**Sewer inspection camera crawler**

**Who needs it and why**
- Survey crews film sewers too small or too foul to enter. They need a self-driven camera vehicle on a cable, worked from a van.

**Goals**
- Runs in pipes of 350 mm and larger. Crews may re-rig it at the manhole for pipes under 400 mm.
- Camera on the centreline of 500 to 700 mm pipes, adjusted from the van, and staying put if power fails.
- Looks ahead, and square at the wall all the way round. Lights both views.
- Gives a rear view, and can be found from the street with a 512 Hz locator.
- 0.2 m/s in pipes of 400 mm and up. Pulls 150 N of cable on dry concrete. Turns on the spot.
- When dead, it is hauled back by its cable with up to 2,200 N.

**Limits**
- Stowed: 750 mm long, 350 mm wide, 250 mm high.
- 42 kg at most, for two people. They will pick it up by the camera end, and it must survive that.
- Carries 1 kg of accessories at the camera.

**Environment**
- Sewage and grit, IP68 at 10 m of water, -10 to 50 °C.

**Must fit**
- The crews' reel and control unit: 300 m of cable with 120 V DC, 300 W, data and video.
- The cable's bulkhead socket, which screws into an M20 x 1 thread 10 mm deep.

**Service**
- Outside leads are changed on site with the sealed body closed.
- Drive motors are changed without taking off wheels or camera.

**Making**
- 150 a year, in small batches.
- Built by a machine shop that buys in its castings. It has no press tools or large dies, and two fitters assemble.

# The design

**1. What the pipe and the crew ask**

I plan for 38 kg, or 373 N. Four loads size the structure:
- Cable pull: 150 N at a 110 mm wheel radius is 8.3 N m a side.
- Turning on dry concrete: 0.6 x 373 N x 0.15 m = 34 N m. Over a 268 mm track that is 125 N, or 13.8 N m a side.
- Hauling back: 2,200 N at the tail.
- Picking up by the camera end: at the 42 kg limit, less about 11 kg of camera, lamps and arms held directly, 31 kg hangs on the lift. With 240 mm arms that is 73 N m.

**2. Two sets of wheels on the same axles**

Tyres of 220 mm carry the crawler in a 400 mm pipe with 24 mm left between tyre and wall. In a 350 mm pipe they cannot fit: their upper shoulders would lie 201 mm from the centre, where there are 175.

Small wheels alone would fit, but leave 25 mm under the belly instead of 70. So each end axle has a rubber cone wheel inboard, and the tyre and rim come off with four M6 screws.

The middle axle has a smaller cone. It hangs clear on a flat floor, but reaches 11 mm below the belly and drives when the crawler straddles a ridge. Tracks would pack with grit and could not be re-rigged this way.

**3. One motor a side, nine gears a side**

A wheel motor is 154 mm long and the motor bay 68 mm wide, so the two motors lie lengthwise, side by side. Each drives its rear axle through a 15:30 bevel pair: 8,000 rpm / 180 / 2 = 22 rpm, or 0.25 m/s. Each side gives 11 N m rated and 21 N m peak, so turning on the spot is short-time work.

Nine equal spur gears, module 1.5 with 25 teeth, join the three axles. Five larger ones would measure 78 mm over their tips in a hull 72 mm high. A chain would need a tensioner inside a sealed case. If one axle gear passes all 21 N m, its teeth see 1,120 N and 1,120 / (10 x 1.5 x 0.34) = 220 MPa, which case-hardened 16MnCr5 bears.

Each 420 stainless axle runs in two 6904 bearings. The tyre overhangs them, so half the crawler on one wheel loads the outer bearing with 187 x 76.4 / 20.9 = 680 N, far below its static rating.

**4. A heavy hull, on purpose**

150 N of pull needs a friction of 0.40 at 38 kg. An aluminium body, about 10 kg lighter, would need 0.55. So hull and rear housing are cast brass, though sewage can draw out its zinc. The camera tube lies in a trough in the hull's top when folded.

**5. Bringing a dead crawler home**

Geared motors would drag locked wheels. A tooth clutch ahead of each gearhead's last stage opens by spring when power or data fails, so the wheels roll free.

The cable pulls on a swivel between two ears of a stainless fork. Four M5 screws take 550 N each.

**6. A lift that stays level and stays put**

A single arm would tip the camera by its own 60° swing. A parallelogram keeps it level: 240 mm arms raise it by 208 mm. On tyres in a pipe, that centres it from about 450 to 800 mm.

The load is 11.8 kg x 9.81 x 0.24 m = 28 N m, and the drive gives 30 rated and 45 peak.

A worm of 24 mm pitch diameter and module 2 turns a sector of seven teeth, sawn from a 27-tooth wheel. Its lead angle, atan(2/24) = 4.8°, holds without a brake. The wheel motors below fix the centres at 39 mm. A 30-tooth wheel would leave an 18 mm worm at 6.3°, too steep to trust.

At 73 N m one bronze tooth takes 73 / 0.027 = 2,704 N, and 2,704 / (20 x 2 x 0.35) = 193 MPa. A load taken up at once can double that to 386 MPa. CuAl10 bears about 270, so the sector is of CuAl11Fe6Ni6, which bears about 420.

The cross shaft's square ends see 36,500 / (0.208 x 11.96³) = 103 MPa of shear, and 303 stainless may yield from 110. Arms of 316 may yield sideways, as the pull acts beside them. So shaft and arms are of 17-4PH stainless in condition H1025. It bears about 580 MPa in shear, and in bending about five times what 316 does.

**7. Seeing all round the wall**

Roll is endless, through a capsule slip ring. A wound lead would stop the operator halfway round a joint. Pan is ±135°, so a three-turn lead coil is enough there.

For seal drag under pressure I allow 0.3 N m on roll and 0.2 on pan, to be tested. The drives give 1.2 and 0.5 rated.

Two 4 W and two 2 W lamps light the pipe. Two 1 W lamps turn with the head, because the fixed ones do not follow a sideways view.

A long roll shaft carries the pan axis 66 mm ahead of the lamp hoods. The window lets the lens see 9 mm aside for every 12.2 mm outward at most, and the hoods reach 88.5 mm out from the lens: 88.5 x 9 / 12.2 = 65 mm. With a shaft 63 mm shorter, the small lamps would end 2 mm behind the axis and hide the rear of the picture.

**8. Guards where hands will go**

Two stainless guards, 26 x 5 mm, run at 45° along light head and camera. They are the natural grip, so the lift is sized for it. They take knocks from above that would otherwise land on the camera, but only as far as the view allows: they end 41 mm behind the pan axis. Over the head, each would hide 2 x atan(13/55) = 27° of the sideways view.

**9. Keeping ten metres of water out**

- Hull and camera are separate volumes filled with nitrogen, so one leak does not flood both.
- Each wheel axle has two lip seals back to back, with grease between them.
- Covers close on 2 mm O-rings in 1.5 mm grooves, a squeeze of a quarter.
- Lamp glasses go in from the front, so water presses them onto their seals.

**10. Power and leads**

A 400 W converter makes 36 V from the cable's 120 V. The controller limits each wheel motor to 2.5 A. With all drives at their limits the crawler draws 6.4 A, or 230 W; at 90% efficiency that is 256 W from the cable.

One lead follows each lift link, to the camera on the right and to the lamps on the left. A third bows from the tail swivel to the hull. All have connectors at both ends. The 512 Hz sonde stands out of the tail, clear of the brass, beside the rear camera.

**Making 150 a year**
- Hull and rear housing: sand cast brass. Seats, trough, threads and sealing faces are milled.
- Light head: investment cast bronze, because its lobes and hoods would waste a billet.
- Arms, links, guards: laser-cut stainless; the guards are then bent. The arms' plate and the cross shaft's bar are 17-4PH, aged to H1025 before they are cut.
- Axles, roll shaft, trunnions: turned 420, hardened and ground under the seals.
- Spur gears: hobbed. Axle gears and idlers are case hardened.
- Cone treads: moulded and bonded to turned aluminium hubs.
- Bought: motors, bevel gears, worm wheel, bearings, tyres, lamps, zoom camera, connectors.

**Assembly and service**
1. Press the idler pins into the hull and fit the idlers. Build the axles into the side covers and close both sides.
2. Key and clip the bevel wheels onto the rear axles. Lift the wheel motors in through the belly on their bracket, slide it 14 mm aft onto two dowels, and screw it up from below.
3. Build the lift drive and converter into the rear housing and screw that down.
4. Fit the electrics from below and close the belly plate.
5. Build pan head, fork and camera tube; push the camera into the light head; add the guards.
6. Fit arms, links, leads, tail and wheels. Fill with nitrogen and leak test.

To change a wheel motor, take off the belly plate and the drive board.

**Check against the brief**
- 350 mm pipe: met with tyres off, hubs 7 mm from the wall. 400 mm: met on tyres.
- Camera centred at 500 to 700 mm: met, about 450 to 800 mm. It holds without power at rest; creep under vibration is to be tested.
- Square view all round: met. Lamps and guards end behind all that the window lets through. In a 700 mm pipe the lift draws the camera 50 mm back; the optical axis still passes 45 mm ahead of the front tyres, but they show at the rear of the picture, low on each side.
- Lighting, rear view, locating: fitted, range to be tested.
- Speed: met, 0.24 m/s in a 400 mm pipe.
- Pull: met on dry concrete; 200 N at rated torque leaves a quarter for gear, seal and rolling drag, to be measured. Grip on slime is to be tested.
- Turning: met within peak torque, 15.5 of 21 N m a side at 42.7 kg.
- Hauling, 2,200 N: fork and screws hold a level pull by calculation. A screw sees 550 N of 210 x 14.2 = 2,982 even in grade A4-50, and the fork's base 1,100 x 11 / (14 x 9² / 6) = 64 of about 190 MPa. A pull up the manhole has to be worked out; the whole path is to be pull-tested.
- Size: met, 740 x 314 x 224 mm.
- Mass: **missed** by a rough sum over the pieces, which comes to 42.7 kg against a limit of 42 and a plan of 38. Where about 1 kg can come off the hull and the light head has to be worked out, and the model doesn't have it yet. The crawler is then to be weighed.
- Picked up by the camera end: not shown yet. The arms' sideways bend, the pivot screws and the worm's bearings have to be worked out, then tested. By calculation the cross shaft holds twice the steady load easily, at 206 of about 580 MPa. The sector's teeth, at 386 of about 420, have 8% left on a guessed jerk, which has to be measured; if it is worse, they must be coarser. Wider teeth would only reach past the worm. Hands may also take the pan head, which stands out in front: with all 42 kg on it the front roll bearing sees 412 x 170.5 / 29.5 = 2,381 N, about its static rating, and a jerk doubles that. It needs a larger bearing, which isn't in the model yet, before that grip is tested too.
- 1 kg of accessories: open. 28 of 30 N m leaves 7% on a camera mass that is only planned, so the load has to be summed over the pieces, with arms and links.
- IP68 at 10 m, -10 to 50 °C: to be tested. 10 m of water is 0.98 bar and DIN 3760 seals take about 0.5, so the nitrogen's pressure has to be set to match.
- Sewage and grit: unproven. The brass needs a coating or an alloy that keeps its zinc; seal wear is to be tested.
- 300 W: not settled. With all drives at their limits 8% is left, on two guessed losses. The crawler takes 6.4 x 36 / 0.9 = 256 W at its end of the cable if the converter reaches 90%, and the cable's own loss comes on top: it passes 30 A into a short, so it has 4 Ω and loses 2.3² x 4 = 21 W, 277 W in all. With 2.9 A for each wheel motor instead of 2.5 it would be 317 W. Both losses are to be tested, and the motors' limits lowered if they are higher.
- M20 x 1 cable socket: met, 11.7 mm of thread for its 10.
- Data and video: wired, as a CAN pair and two coaxial leads; whether the control unit suits them has to be asked.
- Service: met. The tail lead is changed together with its swivel, as its plug does not pass the swivel's bore.
- Making: met as to tools, no piece needs press tools or large dies. The two fitters' hours are still to be summed.

Weak spots that stay open:
- The wheel gearmotors with clutches, the pan gearmotor with slip clutch, and the worm wheel in CuAl11Fe6Ni6 are special orders, which their makers must confirm.
- The pan gearbox has no margin at its continuous rating: 0.5 x 13/67 = 0.1 N m. It needs a stronger type.
- The bare aluminium end cap and guard posts touch stainless steel and will corrode first. They need anodising and insulation, which the model lacks.
- The pan head stands out ahead of the guards. It has no cover from above, and it shades some of the fixed lamps' light close ahead. The buyer is to be asked about both.

design.py (build123d, millimetres) builds the pieces and their assembly, and ends with product, the parts list, where each made piece names the folder of its shop programs. Its other words: bodies: what moves as one, the first standing still; joins: how the copies of a body hold; joints: a tree, each at 0 in the pose drawn; stops: copies that meet at the end of a range; loops: pins that close a linkage; couples: gears, screws, belts and cables; rolls: how it runs on the floor; cables: drawn only; order: each copy with the way it comes from, and how far; show: about six seconds of the product at work; along: threaded on before the wire is fixed; yearly: how many are made in a year; spec: the ratings, loads, sizes and flows of such a product; drives: what moves each axis; tools: tool points with their payload. Part 1 of 4:

FILE: design.py
"""Tethered sewer inspection crawler: six driven axles, parallelogram lift, pan and roll camera, four-lamp light head."""

import math
from collections import namedtuple
from functools import cache

from build123d import *


# ---------------------------------------------------------------- standards
PITCH = {1.6: 0.35, 2: 0.4, 2.5: 0.45, 3: 0.5, 4: 0.7, 5: 0.8, 6: 1, 8: 1, 10: 1.5, 16: 1, 20: 1, 28: 1, 44: 1}  # M8, and M16 and over, are fine threads
CLEARANCE = {1.6: 1.8, 2: 2.4, 2.5: 2.9, 3: 3.4, 4: 4.5, 5: 5.5, 6: 6.6}  # ISO 273
CAP_HEAD = {1.6: 3, 2: 3.8, 2.5: 4.5, 3: 5.5, 4: 7, 5: 8.5, 6: 10}  # ISO 4762
SUNK_HEAD, SMALL_SUNK_HEAD, SUNK_BELOW = 2.24, 1.9, 0.15  # heads across, in diameters, of ISO 10642 and of ISO 7046; depth under the face
BEARINGS = {"6804": (20, 32, 7), "618/8": (8, 16, 4), "6902": (15, 28, 7), "6904": (20, 37, 9), "7901": (12, 24, 6)}
GROOVE = {2: (2.7, 1.5), 1.5: (2, 1.15)}  # O-ring cord: width and depth of its groove
KEYWAY = {3: (1.8, 1.4), 5: (3, 2.3)}  # DIN 6885 key: depth in the shaft and in the hub
PRESS, SLIP, LEAD_IN = 0.02, 0.04, 0.5
BEARING_FIT, SMALL_FIT, RING_FIT = 0.01, 0.006, 0.01  # k5 on a shaft, the same under 15 mm, N7 in a seat
BACKLASH = 0.1
RING_WAY = 2.5  # length of the cone that leads an O-ring from a relief into its seat
POINT = 0.3  # a 118 degree drill's point, in diameters
X, Y, Z = Vector(1, 0, 0), Vector(0, 1, 0), Vector(0, 0, 1)
SIDES = (1, -1)  # left, right

# ---------------------------------------------------------------- wheels; stations run outward from the middle plane
TYRE_D, TYRE_W, TRACK, LUGS, LUG_GAP, BEAD_GRIP = 220, 46, 268, 38, 5, 3
AXLE_Z, AXLE_PITCH = TYRE_D / 2, 150
AXLE_YS = (-AXLE_PITCH, 0, AXLE_PITCH)
BEAD_D, RIM_D, RIM_BORE, RIM_W, RIM_FLANGE, RIM_WEB = 134, 143, 125, 40, 4, 5  # bead seat of an 8 1/2 x 2 (50-134) tyre
RIM_X, RIM_PILOT, RIM_PCD, VALVE_Z = TRACK / 2 - RIM_W / 2, 26, 42, RIM_W / 2
RIM_WELL, RIM_BARREL = (120, 18, 10), 112  # drop centre for fitting the tyre: across, width at its mouth and floor
HUB_X, HUB_CONE, TREAD_W, HUB_BOSS = 68, (80, 58, 32), 35, 4  # cone: large and small end, length
CONE_D, CONE_RIBS, MIDDLE_D, MIDDLE_RIBS, RIB_GAP = (130, 96), 24, (102, 74), 16, 3

# ---------------------------------------------------------------- hull, about the middle axle
HULL_W, HULL_H, NOSE_Y, TAIL_Y, COVER_T, BELLY_T = 50, 36, -186, 247, 6, 4  # half width, half height
BODY_W = HULL_W + COVER_T
BAY_W, BAY_Y, BAY_ROOF, BAY_LOFT, LOFT_Y = 34, (-170, 231), 16.5, 27, 58  # motor bay
HATCH_W, HATCH_Y = 24.5, 61.5  # opening under the rear housing
CASE_X, CASE_Y, CASE_H, CASE_R = 38, 172, 22, 8  # gear case: floor, half length, half height, corners
TROUGH_GAP, TROUGH_END, TROUGH_RUNOUT = 0.5, 40, 8
COVER_SCREWS = [(y, z) for y in (-180, -112.5, -37.5, 37.5, 112.5, 180) for z in (-30.5, 30.5)]
BELLY_SCREWS = [(s * 44.5, y) for y in range(-150, 226, 75) for s in SIDES] + [(s * 22, y) for y in (-180, 241) for s in SIDES]
CASE_SEAL = (-CASE_Y - 2.7, CASE_Y + 2.7, -CASE_H - 2.7, CASE_H + 2.7, CASE_R + 2.7)
BELLY_SEAL = (-37.4, 37.4, BAY_Y[0] - 3.4, BAY_Y[1] + 3.4, 13.9)
HOUSING_SEAL = (-37.4, 37.4, 54.5, 235.5, 9)
REAR_CAMERA_AT, REAR_CAMERA_L, SONDE_AT, SONDE = (24, 4), 30, (-24, 4), (14, 18, 55)  # sonde: stud, across, length outside the hull
INLET_Z, INLET, TAIL_PLUG = -20, (14, 4, 8), (19, 22)  # bulkhead for the tail lead: thread, hexagon, coupling; its plug's elbow: height, arm

# ---------------------------------------------------------------- wheel drive
GEAR_M, GEAR_TEETH, GEAR_W, GEAR_X, GEAR_BORE, GEAR_HUB = 1.5, 25, 10, 39, 17, (28, 13)
GEAR_YS = [i * GEAR_M * GEAR_TEETH for i in range(-4, 5)]
IDLER_YS = [y for y in GEAR_YS if y not in AXLE_YS]
IDLER_PIN, IDLER_SEAT, IDLER_REST, IDLER_BORE, IDLER_HUB, IDLER_BOSS = (8, 20), 7.97, 8.05, 11.985, 18, 0.8  # an HK0810 takes an h5 pin and an N6 bore
AXLE_D, AXLE_COLLAR, AXLE_BEARINGS, SEAL_LAND, WHEEL_SEAT_D = 20, 23.5, (53.1, 74), 19.95, 16
WHEEL_SEAT_X, HUB_KEY, GEAR_KEY, BEVEL_KEY = 96, (98, 18), (39.5, 12), (22.1, 14)  # keys: station, length
CIRCLIP_X, CIRCLIP_GROOVE, CIRCLIP_ROOM = 37.8, (16.2, 1.1), (27, 2.2)  # DIN 471 17 x 1
AXLE_END = RIM_X + HUB_BOSS - 0.4
CARRIER_D, CARRIER_FLANGE, CARRIER_NOSE, CARRIER_L, CARRIER_PCD, CARRIER_SEAL = 62, 9, 46, 39, 46, 53
BEARING_PILOT, LIP_SEAL = 3, (20, 30, 5)
MOTOR_X, MOTOR_D, MOTOR_L, MOTOR_PCD, MOTOR_PILOT, MOTOR_GRIP, MOTOR_SHAFT, PINION_KEY = 17, 32, 154, 26, 20, 4, (8, 28), (7.5, 20)
CLUTCH = (22, 36)  # behind the gearhead's face, between its last two stages
BEVEL_TEETH, BEVEL_TOE, BEVEL_BORE, BEVEL_HUB, CLIP_GROOVE = (15, 30), 0.68, 15, (5, 19.3), (12, 1.35)  # DIN 6799 12
PINION_BEARINGS, PINION_BORE = (24.5, 42.5), (8.05, 27.5)  # stations from the cones' apex
PINION_BACK = PINION_BEARINGS[1] + BEARINGS["6902"][2]
BRACKET_W, BRACKET_T, BRACKET_LOW, BRACKET_POST, BRACKET_DOWEL, MOTOR_PLATE_T = BAY_W - 0.3, 23, -20, 29.5, (4, 16), 9.5
BRACKET_SLOT, BRACKET_DOWEL_Z, BRACKET_SCREW_Z = (4.1, 7.5), 4.5, 12.5  # the dowels stay in the hull, and the bracket slides onto them; stations from its gear side
BRACKET_Y = AXLE_PITCH - PINION_BEARINGS[0]
MOTOR_Y = BRACKET_Y - BRACKET_T - MOTOR_PLATE_T
MOTOR_PLATE_SCREWS = [(0, 12), (-5, -16), (5, -16)]
CLIP_X = MOTOR_X + BEVEL_HUB[0] - CLIP_GROOVE[1]

# ---------------------------------------------------------------- rear housing, about the middle axle
HOUSING_Y, SHOULDER_Y, HOUSING_TOP, SHOULDER_TOP, HOUSING_BEVEL = 50, 106, 70, 56, 12
TOWER_W, TOWER_END, TOWER_TOP, LID_T = 33, 119, 87, 3
ROOM_Y, ROOM_LOW, ROOM_ROOF, ROOM_HIGH, WELL_W, WELL_Y = (57.5, 232), 52, 61, 65, 14, (72, 112)
HOUSING_SCREWS = [(s * 45, y, seat) for y, seat in ((67, 49), (170, 59), (238, 59)) for s in SIDES]
LID_SCREWS = [(s * 26, y) for y in (58, 112) for s in SIDES]
LID_SEAL = (-WELL_W - 3.4, WELL_W + 3.4, WELL_Y[0] - 3.4, WELL_Y[1] + 3.4, 10.9)
CHEEK_TOP, CHEEK_BEVEL, CHEEK_END = 63, 5, SHOULDER_Y - 0.3
CHEEK_SCREWS = [(y, 45) for y in (80, 97)]
OUTLET_AT, OUTLET_TURN, OUTLET_HOLE = (39.5, 51.3, 44.5), 12, (7.5, 30)  # sockets for the leads of lamps and camera
FILL_Y = 128

# ---------------------------------------------------------------- lift
LINK_L, LIFT_RANGE, LINK_T, LINK_W = 240, 60, 6, 14
SHAFT_AT, PIVOT_AT = (90, 70), (30, 52)  # y, z of the cross shaft and of the links' rear pins
ARM_X, LINK_X, EAR_X = 42.2, 57.25, 49.5
BUSH = (10, 12, 7, 18, 1)  # bore, outside, length, flange across and thick, as ISO 3547
SHAFT_D, SHAFT_SQUARE, SHAFT_SEAT, SHAFT_SEAL, SHAFT_RING = 16, 12, 22, (16, 22, 4), 24
WORM_M, WORM_D, WORM_L, WHEEL_TEETH, WHEEL_D, SECTOR_TEETH, SECTOR_W, SECTOR_HUB = 2, 24, 26, 27, 60, 7, 20, 28
WORM_NECK, WORM_BEVEL, WORM_SHIFT, SECTOR_GAP = 15, 3.5, 8, 0.5  # shift: the worm is laid in its block that far aft; gap: under the roof at each end of the lift
SECTOR_MIDDLE, SECTOR_CUT = LIFT_RANGE / 2, SHAFT_AT[1] - ROOM_HIGH + SECTOR_GAP  # angle of the middle tooth; the eased sides' distance from the axis
SECTOR_HUB_W, TIE_STATIONS = 24, (-85, -165)
SECTOR_KEY = (-SECTOR_HUB_W / 2, SECTOR_HUB_W)  # two keys, which bear the crawler's weight when it is lifted by its guards
WORM_LEAD, WORM_CENTRES = math.pi * WORM_M, (WORM_D + WORM_M * WHEEL_TEETH) / 2
WORM_Z = SHAFT_AT[1] - WORM_CENTRES
WORM_PHASE = (SECTOR_MIDDLE / 360 * WHEEL_TEETH % 1) * WORM_LEAD  # station of the groove that meets the sector's nearest tooth
BLOCK_W, BLOCK_Y, BLOCK_Z, WORM_BEARINGS, FLANGE_T, FLANGE_SCREW_X = 24, (-28, 28), -14.3, (-26, 22), 10, 19.8  # about the worm
BLOCK_SCREWS, BLOCK_SEAT, BLOCK_SLOT, BLOCK_ROOM, BLOCK_BEVEL = [(s * 19, y) for y in (-19, 12.5) for s in SIDES], -6.5, (SECTOR_W / 2 + 1, 14), (WORM_D / 2 + WORM_M + 0.4, 5.5), 1
BLOCK_ROOM_Y, BLOCK_NOTCH = (WORM_BEARINGS[0] + BEARINGS["7901"][2], WORM_BEARINGS[1]), (WORM_NECK / 2 + 0.5, 8)  # notch over the rear seat: half width, floor

# ---------------------------------------------------------------- camera; stations run forward from the tube's front end
CAMERA_Y, CAMERA_Z = -219, 170
TUBE_D, TUBE_WALL, TUBE_L, TUBE_MOUTH, TUBE_SEAT, CAP_L, CAP_SPIGOT, CAP_BORE, CAP_FLOOR = 80, 3, 208, 75.8, 74.5, 49, 18, 54, 5
ROLL_RELIEF, ROLL_RING, CAP_RELIEF, CAP_RING = -29.5, -34.5, 9, 14  # the O-rings pass free under the tube's cross holes
COLLAR_D, COLLAR_BORE, COLLAR_SEAT, COLLAR_Z = 106, 93, TUBE_D + 0.1, (-16, 60)
COLLAR_SCREW_Z, COLLAR_SCREW_ANGLES, CAP_SCREW_Z, CAP_SCREW_ANGLES = -8, (90, 210, 330), 5.5, (45, 135, 270)
SMALL_AT, SMALL_LOBE, SMALL_Z, SMALL_BEZEL, SMALL_SEAT = (68, 0), 46, (5, 63), 35, 29.5
LARGE_AT, LARGE_LOBE, LARGE_Z, LARGE_BEZEL, LARGE_SEAT = (62, -46), 71, (19, 58), 48, 43.5
HOOD_Z, HOOD_BORE, HOOD_ARC, LARGE_FACE, LARGE_FLOOR, SMALL_FLOOR = 70, 54, (55, 228), 47, 28, 9
SMALL_GRUB, LARGE_GRUB = (40, 25), (-90, 42.5)  # angle round the lamp, station
LAMP_RELIEF, SMALL_RELIEF, LARGE_RELIEF = 1.5, 21.8, 39.3  # the seats are that much wider down to these stations, past the set screws
LARGE_LAMP, SMALL_LAMP, LAMP_PINS, LAMP_HOLDER = (35, 30, 16), (21.5, 26, 12), (1, 4, 6), (17, 9)  # MR11 with GU4 pins; a G4 spot
HOLDER_POCKET, HOLDER_BOSS = (22, 12), (30, 2)  # across, station
WIRE_WAY, WIRE_HOLE, WIRE_WELL, LAMP_SOCKET = (64, 12), (11, 50), (64, -31), (55.5, -46)
SOCKET, ANGLE_PLUG, STRAIGHT_PLUG = (6, 2.5, 7), (14.5, 14), 31  # M8 connector: thread, hexagon, coupling; its plug's elbow: height, arm; a straight plug's end
SOCKET_SEAT, SOCKET_FACE, SOCKET_SLOT = 36.5, 15.5, 12.5  # the camera's socket passes along a slot in the tube and one in the collar
GLASS_T, GLASS_LEDGE, THREAD_RELIEF, RETAINER_SLOT = 3, 2.5, (0.3, 1.5), (2, 1)  # relief: over the thread, length; slot: width, depth
LARGE_GLASS, SMALL_GLASS = (40, 11.5, 35, 32.5), (24, 0, 19, 17)  # across, station from the bezel's shoulder, its O-ring, bore of its ledge
LARGE_RETAINER, SMALL_RETAINER = (44, 36, 3.5), (28, 20, 5)  # thread, bore, length
LARGE_NOSE, SMALL_NOSE, LARGE_BORE, SMALL_BORE = 18, 7, 36.1, 22.1
GUARD_ANGLE, GUARD_R, GUARD_W, GUARD_T, GUARD_Z, GUARD_NOSE, GUARD_BEND, GUARD_BEND_R = 45, 58, 26, 5, (-309, 65), 27, 20, 8
GUARD_FRONT, GUARD_POSTS, GUARD_BRIDGE, GUARD_CORNERS, PAD_END = (33, 4, -25), (-225, -248), -301, (3, 7), -36
POST_L, BRIDGE_T, BRIDGE_DEPTH, BRIDGE_TOP, CAP_VALVE, VALVE_ROOM = 41, 12, 8, 48, (9, -23), 15.5
ROLL_FLANGE, ROLL_L, ROLL_BEARINGS, ROLL_SEAL, SOCKET_Z, DUCT_Y = (88, 6), 38, (-8.5, -38), (24, 35, 7), -23, -24.5
ROLL_M, ROLL_TEETH, ROLL_SEAT_D, ROLL_END, ROLL_BORE, ROLL_GRUB = 0.8, (17, 39), 18, -52, 8, 4.5
ROLL_MOTOR_Y, ROLL_PCD, SLIP_PCD, CHASSIS_PCD, CHASSIS_T = ROLL_M * sum(ROLL_TEETH) / 2, 17, 18, 60, 3
LONG_SPACER, SHORT_SPACER, BOARD_T = 20, 6, 1.6
CHASSIS_Z = -ROLL_L - LONG_SPACER - CHASSIS_T

# ---------------------------------------------------------------- fork and pan head, about the pan axis
PAN_STATION, FORK_D, FORK_Z, FORK_ROUND, FORK_GAP, FORK_THROAT = 136, 86, (-66, 34), 26, 29.2, -40.5  # so far forward, all that the window lets through passes ahead of the lamp hoods
FORK_FLANGE, FORK_SCREWS, CHANNEL_Y, LEAD_Y, LEAD_WAY = (80, 5), [(x, y) for x in (-20, 20) for y in (-22, 22)], 32.5, 35, 5
CHANNEL_SEAL, CHANNEL_DEPTH, LEAD_ROOM = (-7, 7, -7, CHANNEL_Y + 5.5, 6.9), 13, (17, 32.4, 37.2)  # room over the upper trunnion: across, from, to
TRUNNION_D, TRUNNION_SEAT, TRUNNION_CAP, TRUNNION_PCD, TRUNNION_SQUARE, TRUNNION_RINGS = 12, 40.5, (27, 2), 21.5, 5.5, (30.7, 38.8)
TRUNNION_HEAD, TRUNNION_FLATS = (16.8, 33.3, 34.2), (12.4, 11)  # upper trunnion's head: across, step, top; flats that pass the lead, flats that the cap holds
TRUNNION_POINT = (3.5, 5.3, 1.8, -12.4)  # lower trunnion's point: across at tip and foot, length, level of the tip
HEAD_LEAD, NANO, NANO_Y, NANO_Z = 1.8, (4, 5.5), 24.4, -29.5  # the head's lead, and its plugs (across, length), which meet in the trunnion and in the roll shaft
HEAD_D, HEAD_H, HEAD_ROUND, HEAD_SPLIT, HEAD_BORE, HEAD_FLOOR, HEAD_PIT = 74, 28.9, 9, 18, 55, -14, -17.8
HEAD_PCD, HEAD_SEAL, WINDOW_Y, WINDOW_BEZEL, WINDOW_GLASS, WINDOW_PCD = 67, 58, -32, (34, 3.5), (22, 2), 28
HEAD_LAMP, HEAD_LAMP_ANGLE, MODULE_H = (8, 8), 38, 24  # a lamp on each side of the window: thread, length
PAN_SEAL, PAN_BEARING_Z, PAN_RACE, PAN_FLOAT, PAN_BORE, LID_BOSS = (12, 18, 3), 22.7, 0.6, 0.1, 13, (19, -0.3)
PAN_M, PAN_TEETH, PAN_GEAR_Z, PAN_GEAR_W, PLATE_T, PLATE_PLAY = 0.5, (13, 67), -17.5, 2.5, 2, 0.15
PAN_SHIFT, PAN_PINION_BACKLASH = 0.45, 0.04  # profile shift, outward on the pinion and inward on the gear
PAN_HUBS, PAN_HUB_TOP, PAN_PILOT, PAN_MOUTH, POINT_WAY = (5.4, 12), 3.3, (12.7, 1), 6.5, 6  # the gear's pilot: across, length
PAN_RANGE, PAN_STOP_R, PAN_STOP_SEAT, PAN_STOP_GROOVE = 135, 20, 37.2, (3.4, 2.2)
PAN_MOTOR_X, PAN_SHAFT, PAN_FLAT, PAN_PINION_MOUTH = PAN_M * sum(PAN_TEETH) / 2, 3, 1, 3.6  # the N20's D shaft: 3 across, 2.5 over the flat
PLATE_SCREWS, MODULE_SCREWS, PAN_MOTOR_SCREWS = [(-21.5, 0), (17.5, -13.5), (17.5, 13.5)], [(0, -12), (0, 12)], [(PAN_MOTOR_X, -4.5), (PAN_MOTOR_X, 4.5)]

# ---------------------------------------------------------------- tail, about the swivel's pins
TAIL_AT, TAIL_BASE, TAIL_EAR, TAIL_Z, TAIL_REACH = (284, 52), 9, (18, 26), (-21, 16), 21
LUG_X, LUG_H, LUG_FRONT, SWIVEL_D, SWIVEL_Y, STOP_PIN = (8.7, 16.7), 12, -18, (38, 44), (22, 30, 38), (6, 50)
TAIL_BUSH, TETHER_THREAD = (12, 14, 9, 20, 1), 10
TAIL_SCREWS = [(x, z) for x in (-11, 11) for z in (-9.5, 9.5)]
STOP_AT = LUG_H + STOP_PIN[0] / 2

# ---------------------------------------------------------------- electrics
BOARD_SIZE, BOARD_Y, BOARD_HOLES = (62, 104), -114, [(x, y) for x in (-26, 26) for y in (-47, -4, 47)]
DRIVE_BOARD_Z = BAY_ROOF - SHORT_SPACER
CAMERA_BOARD_D, CAMERA_BOARD_PCD = 73, 64
DRIVE_PLUGS = {"left": (14.5, -44), "lift": (0, -44), "right": (-14.5, -44), "converter": (-20.5, -17), "tether": (20.5, 36), "camera": (-27, 10), "lamps": (27, 6),
               "rear camera": (4.5, 48), "sonde": (-4.5, 48), "left clutch": (27, -37.5), "right clutch": (-27, -37.5)}  # on the drive board +y is forward
BRIDGE_Y, THERMAL_PAD = -33, (42, 13, 7)  # the motor bridges lie under a pad that is pressed against the roof
CAMERA_PLUGS = {"crawler": (0, DUCT_Y), "roll": (0, ROLL_MOTOR_Y), "head": (0, 0)}
CONVERTER, CONVERTER_Y, CONVERTER_HOLES = (58, 61, 13), 166, [(s * 48.3 / 2, t * 50.8 / 2) for s in SIDES for t in SIDES]  # half brick
LEDGE_X, FUSE_HOLDER = 29.3, (9, 28, 12)
FUSE_AT, EARTH_AT, SUPPLY_AT = (LEDGE_X, 200), (-LEDGE_X, 207), (-LEDGE_X, 178)  # screws in the loft's ledges
SUPPLY_SOCKET, SUPPLY_OFFSET, SUPPLY_MOUTH, SUPPLY_PINS, SUPPLY_PLUG_L = (8, 14, 12), 12, 6, (1.5, 4), 10  # the socket's middle lies that far aft of its screw; pins: across, pitch
CONVERTER_IN, CONVERTER_OUT, CONVERTER_SLEEVE = (-18.5, SUPPLY_AT[1] + SUPPLY_OFFSET), (DRIVE_PLUGS["converter"][0], 178), 4  # where its leads leave the potting


# ================================================================ drawing aids
Round = namedtuple("Round", "size")
Bevel = namedtuple("Bevel", "size")
EDGE, CUT = Bevel(LEAD_IN), Mode.SUBTRACT


def polar(radius, angle):
    return radius * math.cos(math.radians(angle)), radius * math.sin(math.radians(angle))


def circle_of(pcd, count, start=0):
    return [polar(pcd / 2, start + i * 360 / count) for i in range(count)]


def spot(at, out, x_dir=None):
    """A place whose z points out of the metal."""
    return Plane(origin=at, z_dir=out, x_dir=x_dir).location


def on_top(points, z):
    return [Pos(*p, z) for p in points]


def underneath(points, z):
    return [spot((*p, z), -Z) for p in points]


def radial(radius, angle, z, about=(0, 0)):
    out = Vector(*polar(1, angle))
    return spot(Vector(*about, z) + out * radius, out, Z)


def outline(points, plane=Plane.XY):
    """A face through (u, v) points; a Round or Bevel after the two numbers breaks that corner."""
    corners, path = [Vector(*p[:2]) for p in points], []
    for before, corner, after, point in zip(corners[-1:] + corners, corners, corners[1:] + corners[:1], points):
        a, b = (before - corner).normalized(), (after - corner).normalized()
        half = math.radians(a.get_angle(b)) / 2
        if len(point) == 2:
            path.append([corner])
        elif isinstance(point[2], Bevel):
            path.append([corner + a * point[2].size, corner + b * point[2].size])
        else:
            back, rise = point[2].size / math.tan(half), point[2].size * (1 / math.sin(half) - 1)
            path.append([corner + a * back, corner + (a + b).normalized() * rise, corner + b * back])
    with BuildSketch(plane) as sketch:
        with BuildLine():
            for here, following in zip(path, path[1:] + path[:1]):
                if len(here) > 1:
                    Line(*here) if len(here) == 2 else ThreePointArc(*here)
                if (here[-1] - following[0]).length > 1e-6:
                    Line(here[-1], following[0])
        make_face()
    return sketch.sketch


def rect(u0, u1, v0, v1, radius=0):
    return [(u, v, Round(radius)) if radius else (u, v) for u, v in ((u0, v0), (u1, v0), (u1, v1), (u0, v1))]


def mirrored(half):
    """An outline from its +u half."""
    return half + [(-p[0], *p[1:]) for p in reversed(half)]


def prism(axis, start, end, points, mode=Mode.ADD):
    """Extrudes an outline along X (points y, z), Y (x, z) or Z (x, y)."""
    plane = Plane.YZ if axis == X else Plane.XZ if axis == Y else Plane.XY
    extrude(outline(points, plane.offset(start * plane.z_dir.dot(axis))), end - start, dir=axis, mode=mode)


def turn(points, mode=Mode.ADD):
    """Revolves (diameter, z) points about Z."""
    revolve(outline([(p[0] / 2, *p[1:]) for p in points], Plane.XZ), Axis.Z, mode=mode)


@cache
def turned(*points):
    with BuildPart() as body:
        turn(points)
    return body.part


def put(body, places, mode=Mode.ADD):
    with Locations(*places):
        add(body, mode=mode)


def bore(places, *steps, over=0, lead=0):
    """A stepped hole with flat floors: (diameter, depth), widest first."""
    points, top = [(0, over)], over
    for d, depth in steps:
        points += [(d, -top if top != over else over), (d, -depth)]
        top = depth
    if lead:
        points[1:2] = [(steps[0][0] + 2 * lead, 0), (steps[0][0], -lead)]
    put(turned(*points, (0, -top)), places, CUT)


def drilled(places, d, depth, over=0):
    put(turned((0, over), (d, over), (d, -depth), (0, -depth - POINT * d)), places, CUT)


def tapped(places, size, reach, over=0):
    """A blind thread for a screw that enters by reach, with run-out for the tap and the drill."""
    core, spare = size - PITCH[size], round(1.5 * PITCH[size] + 0.2, 1)
    thread, hole = reach + spare, reach + 2 * spare
    put(turned((0, over), (size, over), (size, -thread), (core, -thread), (core, -hole), (0, -hole - POINT * core)), places, CUT)


def countersunk(places, size, depth, head=SUNK_HEAD):
    mouth, d = head * size + 2 * SUNK_BELOW, CLEARANCE[size]
    put(turned((0, 0), (mouth, 0), (d, (d - mouth) / 2), (d, -depth), (0, -depth)), places, CUT)


def sunk(places):
    return [place * Pos(0, 0, -SUNK_BELOW) for place in places]


def grown(loop, by):
    return rect(loop[0] - by, loop[1] + by, loop[2] - by, loop[3] + by, loop[4] + by)


def seal_groove(place, loop, cord, depth=None):
    """An O-ring groove in a face, along a rounded rectangle or round a ring's bore."""
    width, depth = GROOVE[cord][0], depth or GROOVE[cord][1]
    with BuildPart() as groove:
        if isinstance(loop, tuple):
            prism(Z, -depth, 0, grown(loop, width / 2))
            prism(Z, -depth, 0, grown(loop, -width / 2), CUT)
        else:
            turn(rect(loop + cord - width, loop + cord + width, -depth, 0))
    put(groove.part, [place], CUT)


def in_groove(place, cord):
    return place * Pos(0, 0, -GROOVE[cord][1] / 2)


def ring_groove(d, seat, z, cord=2):
    """The four corners of an O-ring groove round a spigot of diameter d in a seat, rising along z."""
    width, floor = GROOVE[cord][0], seat - 2 * GROOVE[cord][1]
    return [(d, z - width / 2), (floor, z - width / 2), (floor, z + width / 2), (d, z + width / 2)]


def keyseat(d, key, start, end, side=1):
    """A round-ended keyway in a shaft, on its +X or -X side."""
    with BuildSketch(Plane.YZ.offset(side * (d / 2 - KEYWAY[key][0]))) as slot:
        with Locations((0, (start + end) / 2)):
            SlotOverall(end - start, key, rotation=90)
    extrude(slot.sketch, side * key, mode=CUT)


def straight_keyseat(d, key, seat, side=1):
    """For a square-ended key at (station, length)."""
    keyseat(d, key, seat[0] - key / 2, sum(seat) + key / 2, side)


def keyway(d, key, start, end, side=1):
    prism(Z, start, end, rect(0, side * (d / 2 + KEYWAY[key][1]), -key / 2, key / 2), CUT)


def flank(module, teeth, backlash, shift=0):
    """(radius, degrees from the tooth's middle) along a 20 degree involute: root, foot, middle, tip."""
    pitch = module * teeth / 2
    base, root, tip = pitch * math.cos(math.radians(20)), pitch - (1.25 - shift) * module, pitch + (1 + shift) * module
    thick = math.pi * module / 2 + 2 * shift * module * math.tan(math.radians(20)) - backlash
    involute = lambda r: math.tan(math.acos(base / r)) - math.acos(base / r)
    half = lambda r: math.degrees(thick / (2 * pitch) + involute(pitch) - involute(r))
    foot = max(base, root + 0.3 * module)
    return [(root, half(foot) + math.degrees(0.15 * module / root))] + [(r, half(r)) for r in (foot, (2 * foot + tip) / 3, tip)]


def gear_face(module, teeth, backlash, numbers=None, shift=0):
    """A spur gear's outline with a tooth on +X; with numbers, a wedge of those teeth."""
    side, step = flank(module, teeth, backlash, shift), 360 / teeth
    with BuildSketch() as sketch:
        with BuildLine():
            for i in numbers or range(teeth):
                rising, falling = ([polar(r, i * step + way * a) for r, a in side] for way in (-1, 1))
                for points in (rising, falling):
                    Line(*points[:2])
                    ThreePointArc(*points[1:])
                ThreePointArc(rising[3], polar(side[3][0], i * step), falling[3])
                ThreePointArc(falling[0], polar(side[0][0], (i + 0.5) * step), polar(side[0][0], (i + 1) * step - side[0][1]))
            if numbers:
                Polyline(polar(side[0][0], numbers[0] * step - side[0][1]), (0, 0), polar(side[0][0], (numbers[-1] + 1) * step - side[0][1]))
        make_face()
    return sketch.sketch


def teeth_on(module, teeth, start, end, backlash, shift=0):
    extrude(Pos(0, 0, start) * gear_face(module, teeth, backlash, shift=shift), end - start, dir=Z)


def hex_socket(across, z, depth):
    prism(Z, z - depth, z, circle_of(across / math.cos(math.radians(30)), 6), CUT)


# ================================================================ places
BODY = Pos(0, 0, AXLE_Z)
CAMERA = spot((0, CAMERA_Y, CAMERA_Z), -Y, X)
CAP = CAMERA * Pos(0, 0, -TUBE_L)
FORK = CAMERA * Pos(0, 0, PAN_STATION)
HEAD = Pos(0, CAMERA_Y - PAN_STATION, CAMERA_Z)
WORM = BODY * Pos(0, SHAFT_AT[0], WORM_Z)
TAIL = BODY * Pos(0, *TAIL_AT)
ARM_PIN, LINK_PIN = ((y - LINK_L, z) for y, z in (SHAFT_AT, PIVOT_AT))
AXLES = [(s, y) for s in SIDES for y in AXLE_YS]
LARGE_WHEELS = [(s, y) for s, y in AXLES if y]
IDLERS = [(s, y) for s in SIDES for y in IDLER_YS]


def outward(side, x, y, z=0):
    """On the body, looking out of that side, with its own x toward the tail."""
    return spot((side * x, y, z), X * side, Y)


def on_axle(side, y, x):
    return BODY * outward(side, x, y)


def in_camera(point):
    """(y, station) in the light head of a (y, z) on the body."""
    return point[1] + AXLE_Z - CAMERA_Z, CAMERA_Y - point[0]


def lamp_at(side, at):
    return side * at[0], at[1]


def guard_angle(side):
    return 90 - side * GUARD_ANGLE


def grub_seat(side, at, grub, radius):
    return radial(radius, 90 + side * (grub[0] - 90), grub[1], lamp_at(side, at))


def outlet_seat(side):
    return spot((side * OUTLET_AT[0], *OUTLET_AT[1:]), Vector(*polar(1, side * OUTLET_TURN - 90)), Z)


def on_tail(x, z):
    return spot((x, TAIL_Y, z), Y, Z)


def trunnion_seat(side, y):
    return spot((0, side * y, 0), Y * side, -Z)


MOTOR_AXES = [(s * MOTOR_X, 0) for s in SIDES]
MOTOR_HOLES = circle_of(MOTOR_PCD, 4, 45)
CARRIER_HOLES = circle_of(CARRIER_PCD, 4, 45)
RIM_HOLES = circle_of(RIM_PCD, 4, 45)
CHASSIS_HOLES = circle_of(CHASSIS_PCD, 4, 45)
HEAD_HOLES = circle_of(HEAD_PCD, 4, 45)
WINDOW_HOLES = circle_of(WINDOW_PCD, 4, 45)
CAMERA_BOARD_HOLES = circle_of(CAMERA_BOARD_PCD, 3, 90)
ROLL_MOTOR_HOLES = [(x, ROLL_MOTOR_Y + y) for x, y in circle_of(ROLL_PCD, 3, 90)]
WINDOW = spot((0, WINDOW_Y, 0), -Y, X)
HEAD_LAMP_SEATS = [radial(HEAD_D / 2, 270 + s * HEAD_LAMP_ANGLE, 0) for s in SIDES]
BRACKET_SCREWS, BRACKET_DOWELS = ([(s * BRACKET_POST, BRACKET_Y - z) for s in SIDES] for z in (BRACKET_SCREW_Z, BRACKET_DOWEL_Z))
TRUNNION_HOLES = circle_of(TRUNNION_PCD, 2, 90)
PAN_STOP = spot((0, -PAN_STOP_SEAT, -PAN_STOP_R), -Y)


# ================================================================ body
TROUGH_D, TROUGH_AT = TUBE_D + 2 * TROUGH_GAP, (0, 0, CAMERA_Z - AXLE_Z)


def make_hull():
    with BuildPart() as hull:
        prism(Z, -HULL_H, HULL_H, mirrored([(HULL_W, NOSE_Y), (HULL_W, 0.3 - NOSE_Y), (BODY_W, 0.3 - NOSE_Y), (BODY_W, TAIL_Y, Round(8))]))
        trough = turned((0, NOSE_Y), (TROUGH_D, NOSE_Y), (TROUGH_D, TROUGH_END + TROUGH_RUNOUT, Round(TROUGH_RUNOUT)), (0, TROUGH_END + TROUGH_RUNOUT))
        put(trough, [spot(TROUGH_AT, Y, Z)], CUT)
        # motor bay, open below; the hatch leads up into the rear housing
        prism(Z, -HULL_H, BAY_ROOF, rect(-BAY_W, BAY_W, *BAY_Y, 10.5), CUT)
        prism(Z, BAY_ROOF, BAY_LOFT, rect(-BAY_W, BAY_W, LOFT_Y, BAY_Y[1], 10.5), CUT)
        prism(Z, BAY_LOFT, HULL_H, rect(-HATCH_W, HATCH_W, HATCH_Y, BAY_Y[1], 5.5), CUT)
        seal_groove(spot((0, 0, -HULL_H), -Z, -X), BELLY_SEAL, 2)
        seal_groove(Pos(0, 0, HULL_H), HOUSING_SEAL, 2)
        tapped(underneath(BELLY_SCREWS, -HULL_H), 4, 6.2)
        tapped(on_top([p[:2] for p in HOUSING_SCREWS], HULL_H), 5, 7)
        bore(on_top(BRACKET_SCREWS, HULL_H), (5, HULL_H - BAY_LOFT))  # M5
        bore(on_top(BRACKET_DOWELS, HULL_H), (BRACKET_DOWEL[0] - PRESS, HULL_H - BAY_LOFT), lead=0.3)
        bore(on_top([EARTH_AT], HULL_H), (4, HULL_H - BAY_LOFT))  # M4
        bore(on_top([FUSE_AT, SUPPLY_AT], HULL_H), (3, HULL_H - BAY_LOFT))  # M3
        tapped(underneath([(x, BOARD_Y - y) for x, y in BOARD_HOLES], BAY_ROOF), 3, 4.4)
        # a gear case on each side
        for s in SIDES:
            prism(X, s * CASE_X, s * HULL_W, rect(-CASE_Y, CASE_Y, -CASE_H, CASE_H, CASE_R), CUT)
            seal_groove(outward(s, HULL_W, 0), CASE_SEAL, 2)
            tapped([outward(s, HULL_W, y, z) for y, z in COVER_SCREWS], 4, 6.2)
            bore([outward(s, CASE_X, y) for y in IDLER_YS], (IDLER_SEAT, CASE_X - BAY_W), lead=0.3)
            bore([outward(s, CASE_X, y) for y in AXLE_YS[:2]], CIRCLIP_ROOM)
            bore([outward(s, CASE_X, AXLE_PITCH)], (CIRCLIP_ROOM[0], CASE_X - BAY_W))
        bore([on_tail(*at) for at in (REAR_CAMERA_AT, SONDE_AT)], (16, REAR_CAMERA_L))  # M16 x 1
        bore([on_tail(0, INLET_Z)], (20, TAIL_Y - BAY_Y[1]))  # M20 x 1
    return hull.part


def make_side_cover():
    with BuildPart() as cover:
        prism(Z, 0, COVER_T, rect(NOSE_Y, -NOSE_Y, -HULL_H, HULL_H, 2))
        countersunk(on_top(COVER_SCREWS, COVER_T), 4, COVER_T)
        bore(on_top([(y, 0) for y in AXLE_YS], COVER_T), (BEARINGS["6904"][1], BEARING_PILOT), (GEAR_HUB[0] + 4, COVER_T), lead=0.3)
        countersunk(underneath([(y + u, v) for y in AXLE_YS for u, v in CARRIER_HOLES], 0), 4, COVER_T)
        bore(underneath([(y, 0) for y in IDLER_YS], 0), (IDLER_REST, 4.3), lead=0.3)  # the idler pins' outer ends rest here
    return cover.part


def make_belly_plate():
    with BuildPart() as plate:
        prism(Z, 0, BELLY_T, rect(-HULL_W, HULL_W, NOSE_Y, TAIL_Y, 3))
        countersunk(underneath(BELLY_SCREWS, 0), 4, BELLY_T)
    return plate.part


def housing_section():
    return mirrored([(BODY_W, HULL_H), (BODY_W, HOUSING_TOP - HOUSING_BEVEL, Round(6)), (BODY_W - HOUSING_BEVEL, HOUSING_TOP, Round(6))])


def make_rear_housing():
    slope = math.tan(math.radians(OUTLET_TURN))
    front = [(OUTLET_AT[0] - (OUTLET_AT[1] - HOUSING_Y) / slope, HOUSING_Y), (HULL_W, OUTLET_AT[1] + (HULL_W - OUTLET_AT[0]) * slope)]
    with BuildPart() as housing:
        prism(Y, HOUSING_Y, TAIL_Y, housing_section())
        prism(Z, HULL_H, HOUSING_TOP, mirrored([*front, (HULL_W, SHOULDER_Y), (BODY_W, SHOULDER_Y), (BODY_W, TAIL_Y, Round(8))]), Mode.INTERSECT)
        for s in SIDES:
            prism(X, s * TOWER_W, s * BODY_W, [(HOUSING_Y, SHOULDER_TOP), (SHOULDER_Y, SHOULDER_TOP, Round(5.5)), (SHOULDER_Y, HOUSING_TOP), (HOUSING_Y, HOUSING_TOP)], CUT)
        prism(Z, HOUSING_TOP, TOWER_TOP, mirrored([(TOWER_W, HOUSING_Y), (TOWER_W, TOWER_END, Round(4))]))
        # room for the lift drive, with a well for the sector
        prism(Z, HULL_H, ROOM_LOW, rect(-BAY_W, BAY_W, *ROOM_Y, 7.5), CUT)
        prism(Z, ROOM_LOW, ROOM_ROOF, mirrored([(WELL_W, ROOM_Y[0], Round(7.5)), (WELL_W, TOWER_END - 7, Round(3)), (BAY_W, TOWER_END - 7, Round(7.5)), (BAY_W, ROOM_Y[1], Round(7.5))]), CUT)
        prism(Z, ROOM_ROOF, ROOM_HIGH, rect(-WELL_W, WELL_W, ROOM_Y[0], FILL_Y + 5.5, 7.5), CUT)
        prism(Z, ROOM_HIGH, TOWER_TOP, rect(-WELL_W, WELL_W, *WELL_Y, 7.5), CUT)
        tapped(underneath([(x, CONVERTER_Y + y) for x, y in CONVERTER_HOLES], ROOM_ROOF), 3, 5)
        seal_groove(Pos(0, 0, TOWER_TOP), LID_SEAL, 2)
        tapped(on_top(LID_SCREWS, TOWER_TOP), 3, 5.2)
        tapped(underneath([(x, SHAFT_AT[0] + y) for x, y in BLOCK_SCREWS], ROOM_LOW), 4, 7.5)
        for x, y, seat in HOUSING_SCREWS:
            bore([Pos(x, y, seat + 11)], (9, 11), (CLEARANCE[5], seat + 11 - HULL_H))
        bore([Pos(0, FILL_Y, HOUSING_TOP)], (8, HOUSING_TOP - ROOM_HIGH))  # M8 x 1
        for s in SIDES:
            bore([outward(s, TOWER_W, *SHAFT_AT)], (SHAFT_SEAT, TOWER_W - WELL_W), lead=LEAD_IN)
            tapped([outward(s, HULL_W, y, z) for y, z in CHEEK_SCREWS], 4, 6.2)
            bore([outlet_seat(s)], (8, OUTLET_HOLE[0]))  # M8 x 1
            drilled([outlet_seat(s)], 7, OUTLET_HOLE[1])
        tapped([spot((x, TAIL_Y, TAIL_AT[1] + z), Y) for x, z in TAIL_SCREWS], 5, 7.2)
    return housing.part


def make_service_lid():
    with BuildPart() as lid:
        prism(Z, 0, LID_T, rect(-TOWER_W, TOWER_W, HOUSING_Y - SHAFT_AT[0], TOWER_END - SHAFT_AT[0], 4))
        countersunk(on_top([(x, y - SHAFT_AT[0]) for x, y in LID_SCREWS], LID_T), 3, LID_T)
    return lid.part


def make_left_cheek():
    """Carries a link's rear pin; drawn about that pin."""
    y, z = PIVOT_AT
    with BuildPart() as cheek:
        prism(Z, 0, COVER_T, [(-10, HULL_H + 0.3 - z, Round(4)), (CHEEK_END - y, HULL_H + 0.3 - z), (CHEEK_END - y, CHEEK_TOP - z), (HOUSING_Y - y, CHEEK_TOP - z), (HOUSING_Y - y - 6, 6), (-10, 6, Round(6))])
        prism(X, -10, CHEEK_END - y, [(CHEEK_TOP - z, COVER_T - CHEEK_BEVEL), (CHEEK_TOP - z, COVER_T), (CHEEK_TOP - z - CHEEK_BEVEL, COVER_T)], CUT)
        countersunk(on_top([(u - y, v - z) for u, v in CHEEK_SCREWS], COVER_T), 4, COVER_T)
        bore([Pos(0, 0, COVER_T)], (6, COVER_T))  # M6
    return cheek.part


def make_right_cheek():
    left = make_left_cheek()
    with BuildPart() as cheek:
        add(left)
        mirror(about=Plane.XZ, mode=Mode.REPLACE)
    return cheek.part


# ================================================================ wheels and their drive
SEAL_Z = AXLE_BEARINGS[1] + BEARINGS["6904"][2] + 0.1 - BODY_W + 1.4


def make_bearing_carrier():
    seat, shoulder = BEARINGS["6904"][1], SEAL_Z - 1.4
    with BuildPart() as carrier:
        turn([(seat, 0, EDGE), (CARRIER_D, 0, EDGE), (CARRIER_D, CARRIER_FLANGE, Bevel(1.5)), (CARRIER_NOSE, CARRIER_FLANGE, Round(1.5)), (CARRIER_NOSE, CARRIER_L, EDGE),
              (LIP_SEAL[1], CARRIER_L, EDGE), (LIP_SEAL[1], SEAL_Z), (28, SEAL_Z), (28, shoulder), (seat, shoulder)])
        seal_groove(spot((0, 0, 0), -Z), CARRIER_SEAL, 2)
        tapped(underneath(CARRIER_HOLES, 0), 4, 4.2)
    return carrier.part


AXLE_JOURNALS = (GEAR_X + GEAR_HUB[1], AXLE_BEARINGS[0] + BEARINGS["6904"][2]), (AXLE_BEARINGS[1], AXLE_BEARINGS[1] + BEARINGS["6904"][2])


def axle_blank(driven, stock=0):
    """Stations are those of the crawler, from its middle plane. The driven one goes on through the hull's wall to the bevel wheel.
    The seals' land is hardened, and the outer bearing passes free over it."""
    journal, land, gear, wheel, spigot = AXLE_D + BEARING_FIT + 2 * stock, SEAL_LAND + 2 * stock, GEAR_BORE - SLIP, WHEEL_SEAT_D - SLIP, BEVEL_BORE - SLIP
    (inner, outer), back, (floor, width), (neck, gap), lead = AXLE_JOURNALS, MOTOR_X + BEVEL_HUB[1], CIRCLIP_GROOVE, CLIP_GROOVE, Bevel(LEAD_IN + stock)
    start = [(0, back), (gear, back, Bevel(0.3))]
    if driven:
        start = [(0, CLIP_X - 2), (spigot, CLIP_X - 2, EDGE), (spigot, CLIP_X), (neck, CLIP_X), (neck, CLIP_X + gap), (spigot, CLIP_X + gap), (spigot, back), start[1]]
    return turned(*start, (gear, CIRCLIP_X), (floor, CIRCLIP_X), (floor, CIRCLIP_X + width), (gear, CIRCLIP_X + width), (gear, inner[0]), (journal, inner[0], lead), (journal, inner[1]),
                  (AXLE_COLLAR, inner[1]), (AXLE_COLLAR, outer[0]), (journal, outer[0]), (journal, outer[1]), (land, outer[1] + LEAD_IN), (land, WHEEL_SEAT_X, lead), (wheel, WHEEL_SEAT_X),
                  (wheel, AXLE_END, EDGE), (0, AXLE_END))


def axle(driven):
    with BuildPart() as shaft:
        add(axle_blank(driven))
        straight_keyseat(GEAR_BORE, 5, GEAR_KEY)
        keyseat(WHEEL_SEAT_D, 5, HUB_KEY[0], sum(HUB_KEY))
        if driven:
            straight_keyseat(BEVEL_BORE, 5, BEVEL_KEY, side=-1)
        tapped([Pos(0, 0, AXLE_END)], 6, 9.6)
    return shaft.part


def make_axle():
    return axle(False)


def make_drive_axle():
    return axle(True)


def make_axle_gear():
    hub, length = GEAR_HUB
    with BuildPart() as gear:
        teeth_on(GEAR_M, GEAR_TEETH, 0, GEAR_W, BACKLASH)
        turn(rect(0, hub, GEAR_W, length))
        turn([(0, 0), (GEAR_BORE + 1, 0), (GEAR_BORE, LEAD_IN), (GEAR_BORE, length - LEAD_IN), (GEAR_BORE + 1, length), (0, length)], CUT)
        keyway(GEAR_BORE, 5, 0, length)
    return gear.part


def make_idler_gear():
    with BuildPart() as gear:
        teeth_on(GEAR_M, GEAR_TEETH, 0, GEAR_W, BACKLASH)
        turn(rect(0, IDLER_HUB, -IDLER_BOSS, GEAR_W + IDLER_BOSS))
        turn([(0, -IDLER_BOSS), (IDLER_BORE + 1, -IDLER_BOSS), (IDLER_BORE, LEAD_IN - IDLER_BOSS), (IDLER_BORE, GEAR_W + IDLER_BOSS - LEAD_IN), (IDLER_BORE + 1, GEAR_W + IDLER_BOSS), (0, GEAR_W + IDLER_BOSS)], CUT)
    return gear.part


def on_posts(points, level):
    """Places on the motor bracket of (x, y) points on the hull."""
    return [spot((x, level, BRACKET_Y - y), Y * math.copysign(1, level)) for x, y in points]

def make_motor_bracket():
    """Carries each bevel pinion in two ball bearings. The rear ones stand out and locate the motor plate.
    It slides aft into mesh until the ends of its slots meet the hull's dowels, and is screwed up from below."""
    (_, seat, width), post, (slot, deep) = BEARINGS["6902"], HATCH_W + 0.3, BRACKET_SLOT
    rear, end = BRACKET_T - PINION_BEARINGS[1] + PINION_BEARINGS[0], BRACKET_DOWEL_Z + BRACKET_DOWEL[0] / 2
    with BuildPart() as bracket:
        prism(Z, 0, BRACKET_T, mirrored([(BRACKET_W, BRACKET_LOW), (BRACKET_W, BAY_LOFT), (post, BAY_LOFT), (post, MOTOR_D / 2, Round(3.2))]))
        bore(underneath(MOTOR_AXES, 0), (seat, width), (seat - 3.5, width + 0.5), (17, BRACKET_T), lead=0.3)
        bore(on_top(MOTOR_AXES, BRACKET_T), (seat, rear), (seat - 3.5, rear + 0.5), lead=0.3)
        tapped(on_top(MOTOR_PLATE_SCREWS, BRACKET_T), 4, 6.5)
        bore(on_posts(BRACKET_SCREWS, BAY_LOFT), (CLEARANCE[5], BAY_LOFT - BRACKET_LOW))
        for x, _ in BRACKET_DOWELS:
            half = [(slot / 2 + LEAD_IN, 0), (slot / 2, LEAD_IN), (slot / 2, end, Round(slot / 2))]
            prism(Y, BAY_LOFT - deep, BAY_LOFT, [(x + u, *rest) for u, *rest in mirrored(half)], CUT)
    return bracket.part


def make_motor_plate():
    with BuildPart() as plate:
        prism(Z, 0, MOTOR_PLATE_T, rect(-BRACKET_W, BRACKET_W, BRACKET_LOW, MOTOR_D / 2, 3))
        bore(on_top(MOTOR_AXES, MOTOR_PLATE_T), (MOTOR_PILOT + SLIP, 2.2), (17, MOTOR_PLATE_T), lead=0.3)
        bore(underneath(MOTOR_AXES, 0), (BEARINGS["6902"][1] + SLIP, 2.5), lead=0.3)
        bore(underneath([(x + u, v) for x, _ in MOTOR_AXES for u, v in MOTOR_HOLES], 0), (6, MOTOR_PLATE_T - MOTOR_GRIP), (CLEARANCE[3], MOTOR_PLATE_T))
        bore(on_top(MOTOR_PLATE_SCREWS, MOTOR_PLATE_T), (CLEARANCE[4], MOTOR_PLATE_T))
    return plate.part


def hub_outside():
    face = RIM_X - HUB_X
    return [(HUB_CONE[0], 0), HUB_CONE[1:], (HUB_CONE[1], face, EDGE), (RIM_PILOT - 0.1, face), (RIM_PILOT - 0.1, face + HUB_BOSS, EDGE)]


def make_wheel_hub():
    face, seat = RIM_X - HUB_X, WHEEL_SEAT_X - HUB_X
    with BuildPart() as hub:
        turn([(70, 0), *hub_outside(), (WHEEL_SEAT_D, face + HUB_BOSS, EDGE), (WHEEL_SEAT_D, seat, EDGE), (52, seat, Round(2))])
        keyway(WHEEL_SEAT_D, 5, seat, face + HUB_BOSS)
        tapped(on_top(RIM_HOLES, face), 6, 11)
    return hub.part


def tread(diameters, ribs):
    """A ribbed rubber cone that runs on the wall of a small pipe."""
    large, small = diameters[0] / 2, diameters[1] / 2
    with BuildPart() as groove:
        prism(Y, -RIB_GAP / 2, RIB_GAP / 2, [(large - 3.5, 0), (large + 1, 0), (large + 1, TREAD_W), (small - 3.5, TREAD_W)])
    with BuildPart() as cone:
        turn([(HUB_CONE[0], 0), (diameters[0], 0, Round(2)), (diameters[1], TREAD_W, Round(3)), (HUB_CONE[1], TREAD_W), HUB_CONE[1:]])
        with PolarLocations(0, ribs):
            add(groove.part, mode=CUT)
    return cone.part


def make_cone_tread():
    return tread(CONE_D, CONE_RIBS)


def make_middle_tread():
    return tread(MIDDLE_D, MIDDLE_RIBS)


def make_rim():
    well, mouth, floor = RIM_WELL
    drop = [(d, (RIM_W + width) / 2) for d, width in ((BEAD_D, -mouth), (well, -floor), (well, floor), (BEAD_D, mouth))]
    with BuildPart() as rim:
        turn([(RIM_PILOT, 0, EDGE), (RIM_D, 0, Round(1.5)), (RIM_D, RIM_FLANGE), (BEAD_D, RIM_FLANGE), *drop, (BEAD_D, RIM_W - RIM_FLANGE), (RIM_D, RIM_W - RIM_FLANGE), (RIM_D, RIM_W, Round(1.5)),
              (RIM_BORE, RIM_W, Round(3)), (RIM_BORE, RIM_W - 6, Round(3)), (RIM_BARREL, RIM_W - 12.5, Round(2)), (RIM_BARREL, RIM_WEB, Round(4)), (RIM_PILOT, RIM_WEB)])
        bore(on_top(RIM_HOLES, RIM_WEB), (CLEARANCE[6], RIM_WEB))
        bore([radial(well / 2, 0, VALVE_Z)], (8, 6))  # M8 x 1
    return rim.part


def make_tyre():
    bead, crown, wall, heel = (BEAD_D - BEAD_GRIP) / 2, TYRE_D / 2, TYRE_W / 2, RIM_W / 2 - RIM_FLANGE
    half = [(crown, 5), (crown - 3.5, wall, Round(10)), (bead + 13.5, wall, Round(8)), (bead + 6.5, heel), (bead, heel),
            (bead, heel - 5), (bead + 8.5, heel - 5), (bead + 15.5, wall - 5), (crown - 15, wall - 7), (crown - 9, 7)]
    with BuildPart() as gap:
        prism(Y, -LUG_GAP / 2, LUG_GAP / 2, [(crown + 1, 3), (crown - 4.5, 3), (crown - 7, 15), (crown - 13, 20), (crown - 15, wall + 1), (crown + 1, wall + 1)])
    with BuildPart() as tyre:
        turn([(2 * r, *rest) for r, *rest in half] + [(2 * r, -w, *rest) for r, w, *rest in reversed(half)])
        put(gap.part, [Rot(0, 0, (i + 0.5 * k + 0.25) * 360 / LUGS) * Rot(180 * k, 0, 0) for i in range(LUGS) for k in (0, 1)], CUT)
    return tyre.part


# ================================================================ lift
WORM_ROOT, WORM_TIP, WORM_END, WORM_SLOT = WORM_D / 2 - 1.25 * WORM_M, WORM_D / 2 + WORM_M, BLOCK_Y[1] + FLANGE_T - 3, (4.1, 5)


def worm_gap(radius):
    return WORM_LEAD / 2 + BACKLASH + (2 * radius - WORM_D) * math.tan(math.radians(20))


def worm_blank(stock=0):
    """With that much stock on the journals."""
    (d, _, width), neck, lead = BEARINGS["7901"], WORM_NECK, Bevel(LEAD_IN + stock)
    front, rear, journal = WORM_BEARINGS[0] + width, WORM_BEARINGS[1], d + SMALL_FIT + 2 * stock
    return turned((0, WORM_BEARINGS[0]), (journal, WORM_BEARINGS[0], lead), (journal, front), (neck, front), (neck, -WORM_L / 2, Round(1.5)), (2 * WORM_TIP, -WORM_L / 2, Bevel(WORM_BEVEL)),
                  (2 * WORM_TIP, WORM_L / 2, Bevel(WORM_BEVEL)), (neck, WORM_L / 2, Round(1.5)), (neck, rear), (journal, rear), (journal, WORM_END, lead), (0, WORM_END))


def make_worm():
    flanks = [(r, worm_gap(r) / 2) for r in (WORM_ROOT, WORM_TIP + 0.2)]
    with BuildPart() as turn_of_groove:
        with BuildLine() as path:
            Helix(WORM_LEAD, WORM_LEAD, WORM_D / 2)
        sweep(outline([(r, -z) for r, z in flanks] + flanks[::-1], Plane.XZ), path.line, is_frenet=True)
    with BuildPart() as worm:
        add(worm_blank())
        for i in range(-3, 3):
            put(turn_of_groove.part, [Pos(0, 0, WORM_PHASE + i * WORM_LEAD)], CUT)
        prism(X, -7, 7, rect(-WORM_SLOT[0] / 2, WORM_SLOT[0] / 2, WORM_END - WORM_SLOT[1], WORM_END), CUT)  # slot for the gearmotor's tang
    return worm.part


def wheel_flank(offset, side):
    """Root, foot, middle and tip of the flank that the worm rolls out in a slice of its wheel; the gap lies on +X."""
    pitch, deepest = WORM_CENTRES - WORM_D / 2, math.sqrt((WORM_TIP + 0.25 * WORM_M) ** 2 - offset ** 2)
    shallowest, points = WORM_CENTRES - WHEEL_D / 2 - 0.1, []
    for depth in (deepest, deepest - 0.25 * WORM_M, (deepest + shallowest) / 2, shallowest):
        radius = math.hypot(depth, offset)
        along = side * (WORM_LEAD - worm_gap(radius) + 2 * BACKLASH) / 2 + WORM_M / 2 * math.atan2(offset, depth)
        slope = -side * math.tan(math.radians(20)) * depth / radius - WORM_M / 2 * offset / radius ** 2
        contact = (WORM_D / 2 - depth) / slope if points else 0
        points.append(Vector(WORM_CENTRES - depth, contact, offset).rotate(Axis.Z, math.degrees((along - contact) / pitch)))
    return points


def worm_sector():
    """A sector of a worm wheel made to order, with its hub. It is throated, so its teeth bear on the worm along lines."""
    step, half, hub = 360 / WHEEL_TEETH, SECTOR_W / 2, SECTOR_HUB / 2
    first, last = (SECTOR_MIDDLE - s * SECTOR_TEETH / 2 * step for s in SIDES)
    slices = []
    for offset in (-half - 0.1, -half * 2 / 3, -half / 3, 0, half / 3, half * 2 / 3, half + 0.1):
        a, b = (wheel_flank(offset, side) for side in SIDES)
        lines = [Edge.make_line(*ends) for ends in (a[:2], b[:2], (a[0], b[0]), (a[3], b[3]))]
        slices.append(Wire([*lines, Edge.make_three_point_arc(*a[1:]), Edge.make_three_point_arc(*b[1:])]))
    with BuildPart() as sector:
        turn([(0, -SECTOR_HUB_W / 2), (SECTOR_HUB, -SECTOR_HUB_W / 2), (SECTOR_HUB, -half), (WHEEL_D, -half), (WHEEL_D, half), (SECTOR_HUB, half), (SECTOR_HUB, SECTOR_HUB_W / 2), (0, SECTOR_HUB_W / 2)])
        with BuildSketch(Plane.XY.offset(-half)) as sawn_off:
            Circle(WHEEL_D)
            Polygon((0, 0), *[polar(WHEEL_D * 2, a) for a in (first, (first + last) / 2, last)], align=None, mode=CUT)
            with PolarLocations(SECTOR_CUT, 2, 0, LIFT_RANGE, endpoint=True):  # each side is eased to lie level under the roof at its end of the lift
                Rectangle(WHEEL_D, WHEEL_D, align=(Align.MAX, Align.CENTER))
            Circle(hub, mode=CUT)
        extrude(sawn_off.sketch, SECTOR_W, dir=Z, mode=CUT)
        Torus(WORM_CENTRES, WORM_D / 2 - WORM_M, rotation=(0, 0, 180), mode=CUT)
        put(Solid.make_loft(slices), [Rot(0, 0, first + i * step) for i in range(SECTOR_TEETH + 1)], CUT)
        bore([Pos(0, 0, SECTOR_HUB_W / 2)], (SHAFT_D, SECTOR_HUB_W), lead=LEAD_IN)
        for s in SIDES:
            keyway(SHAFT_D, 5, -SECTOR_HUB_W / 2, SECTOR_HUB_W / 2, s)
    return sector.part
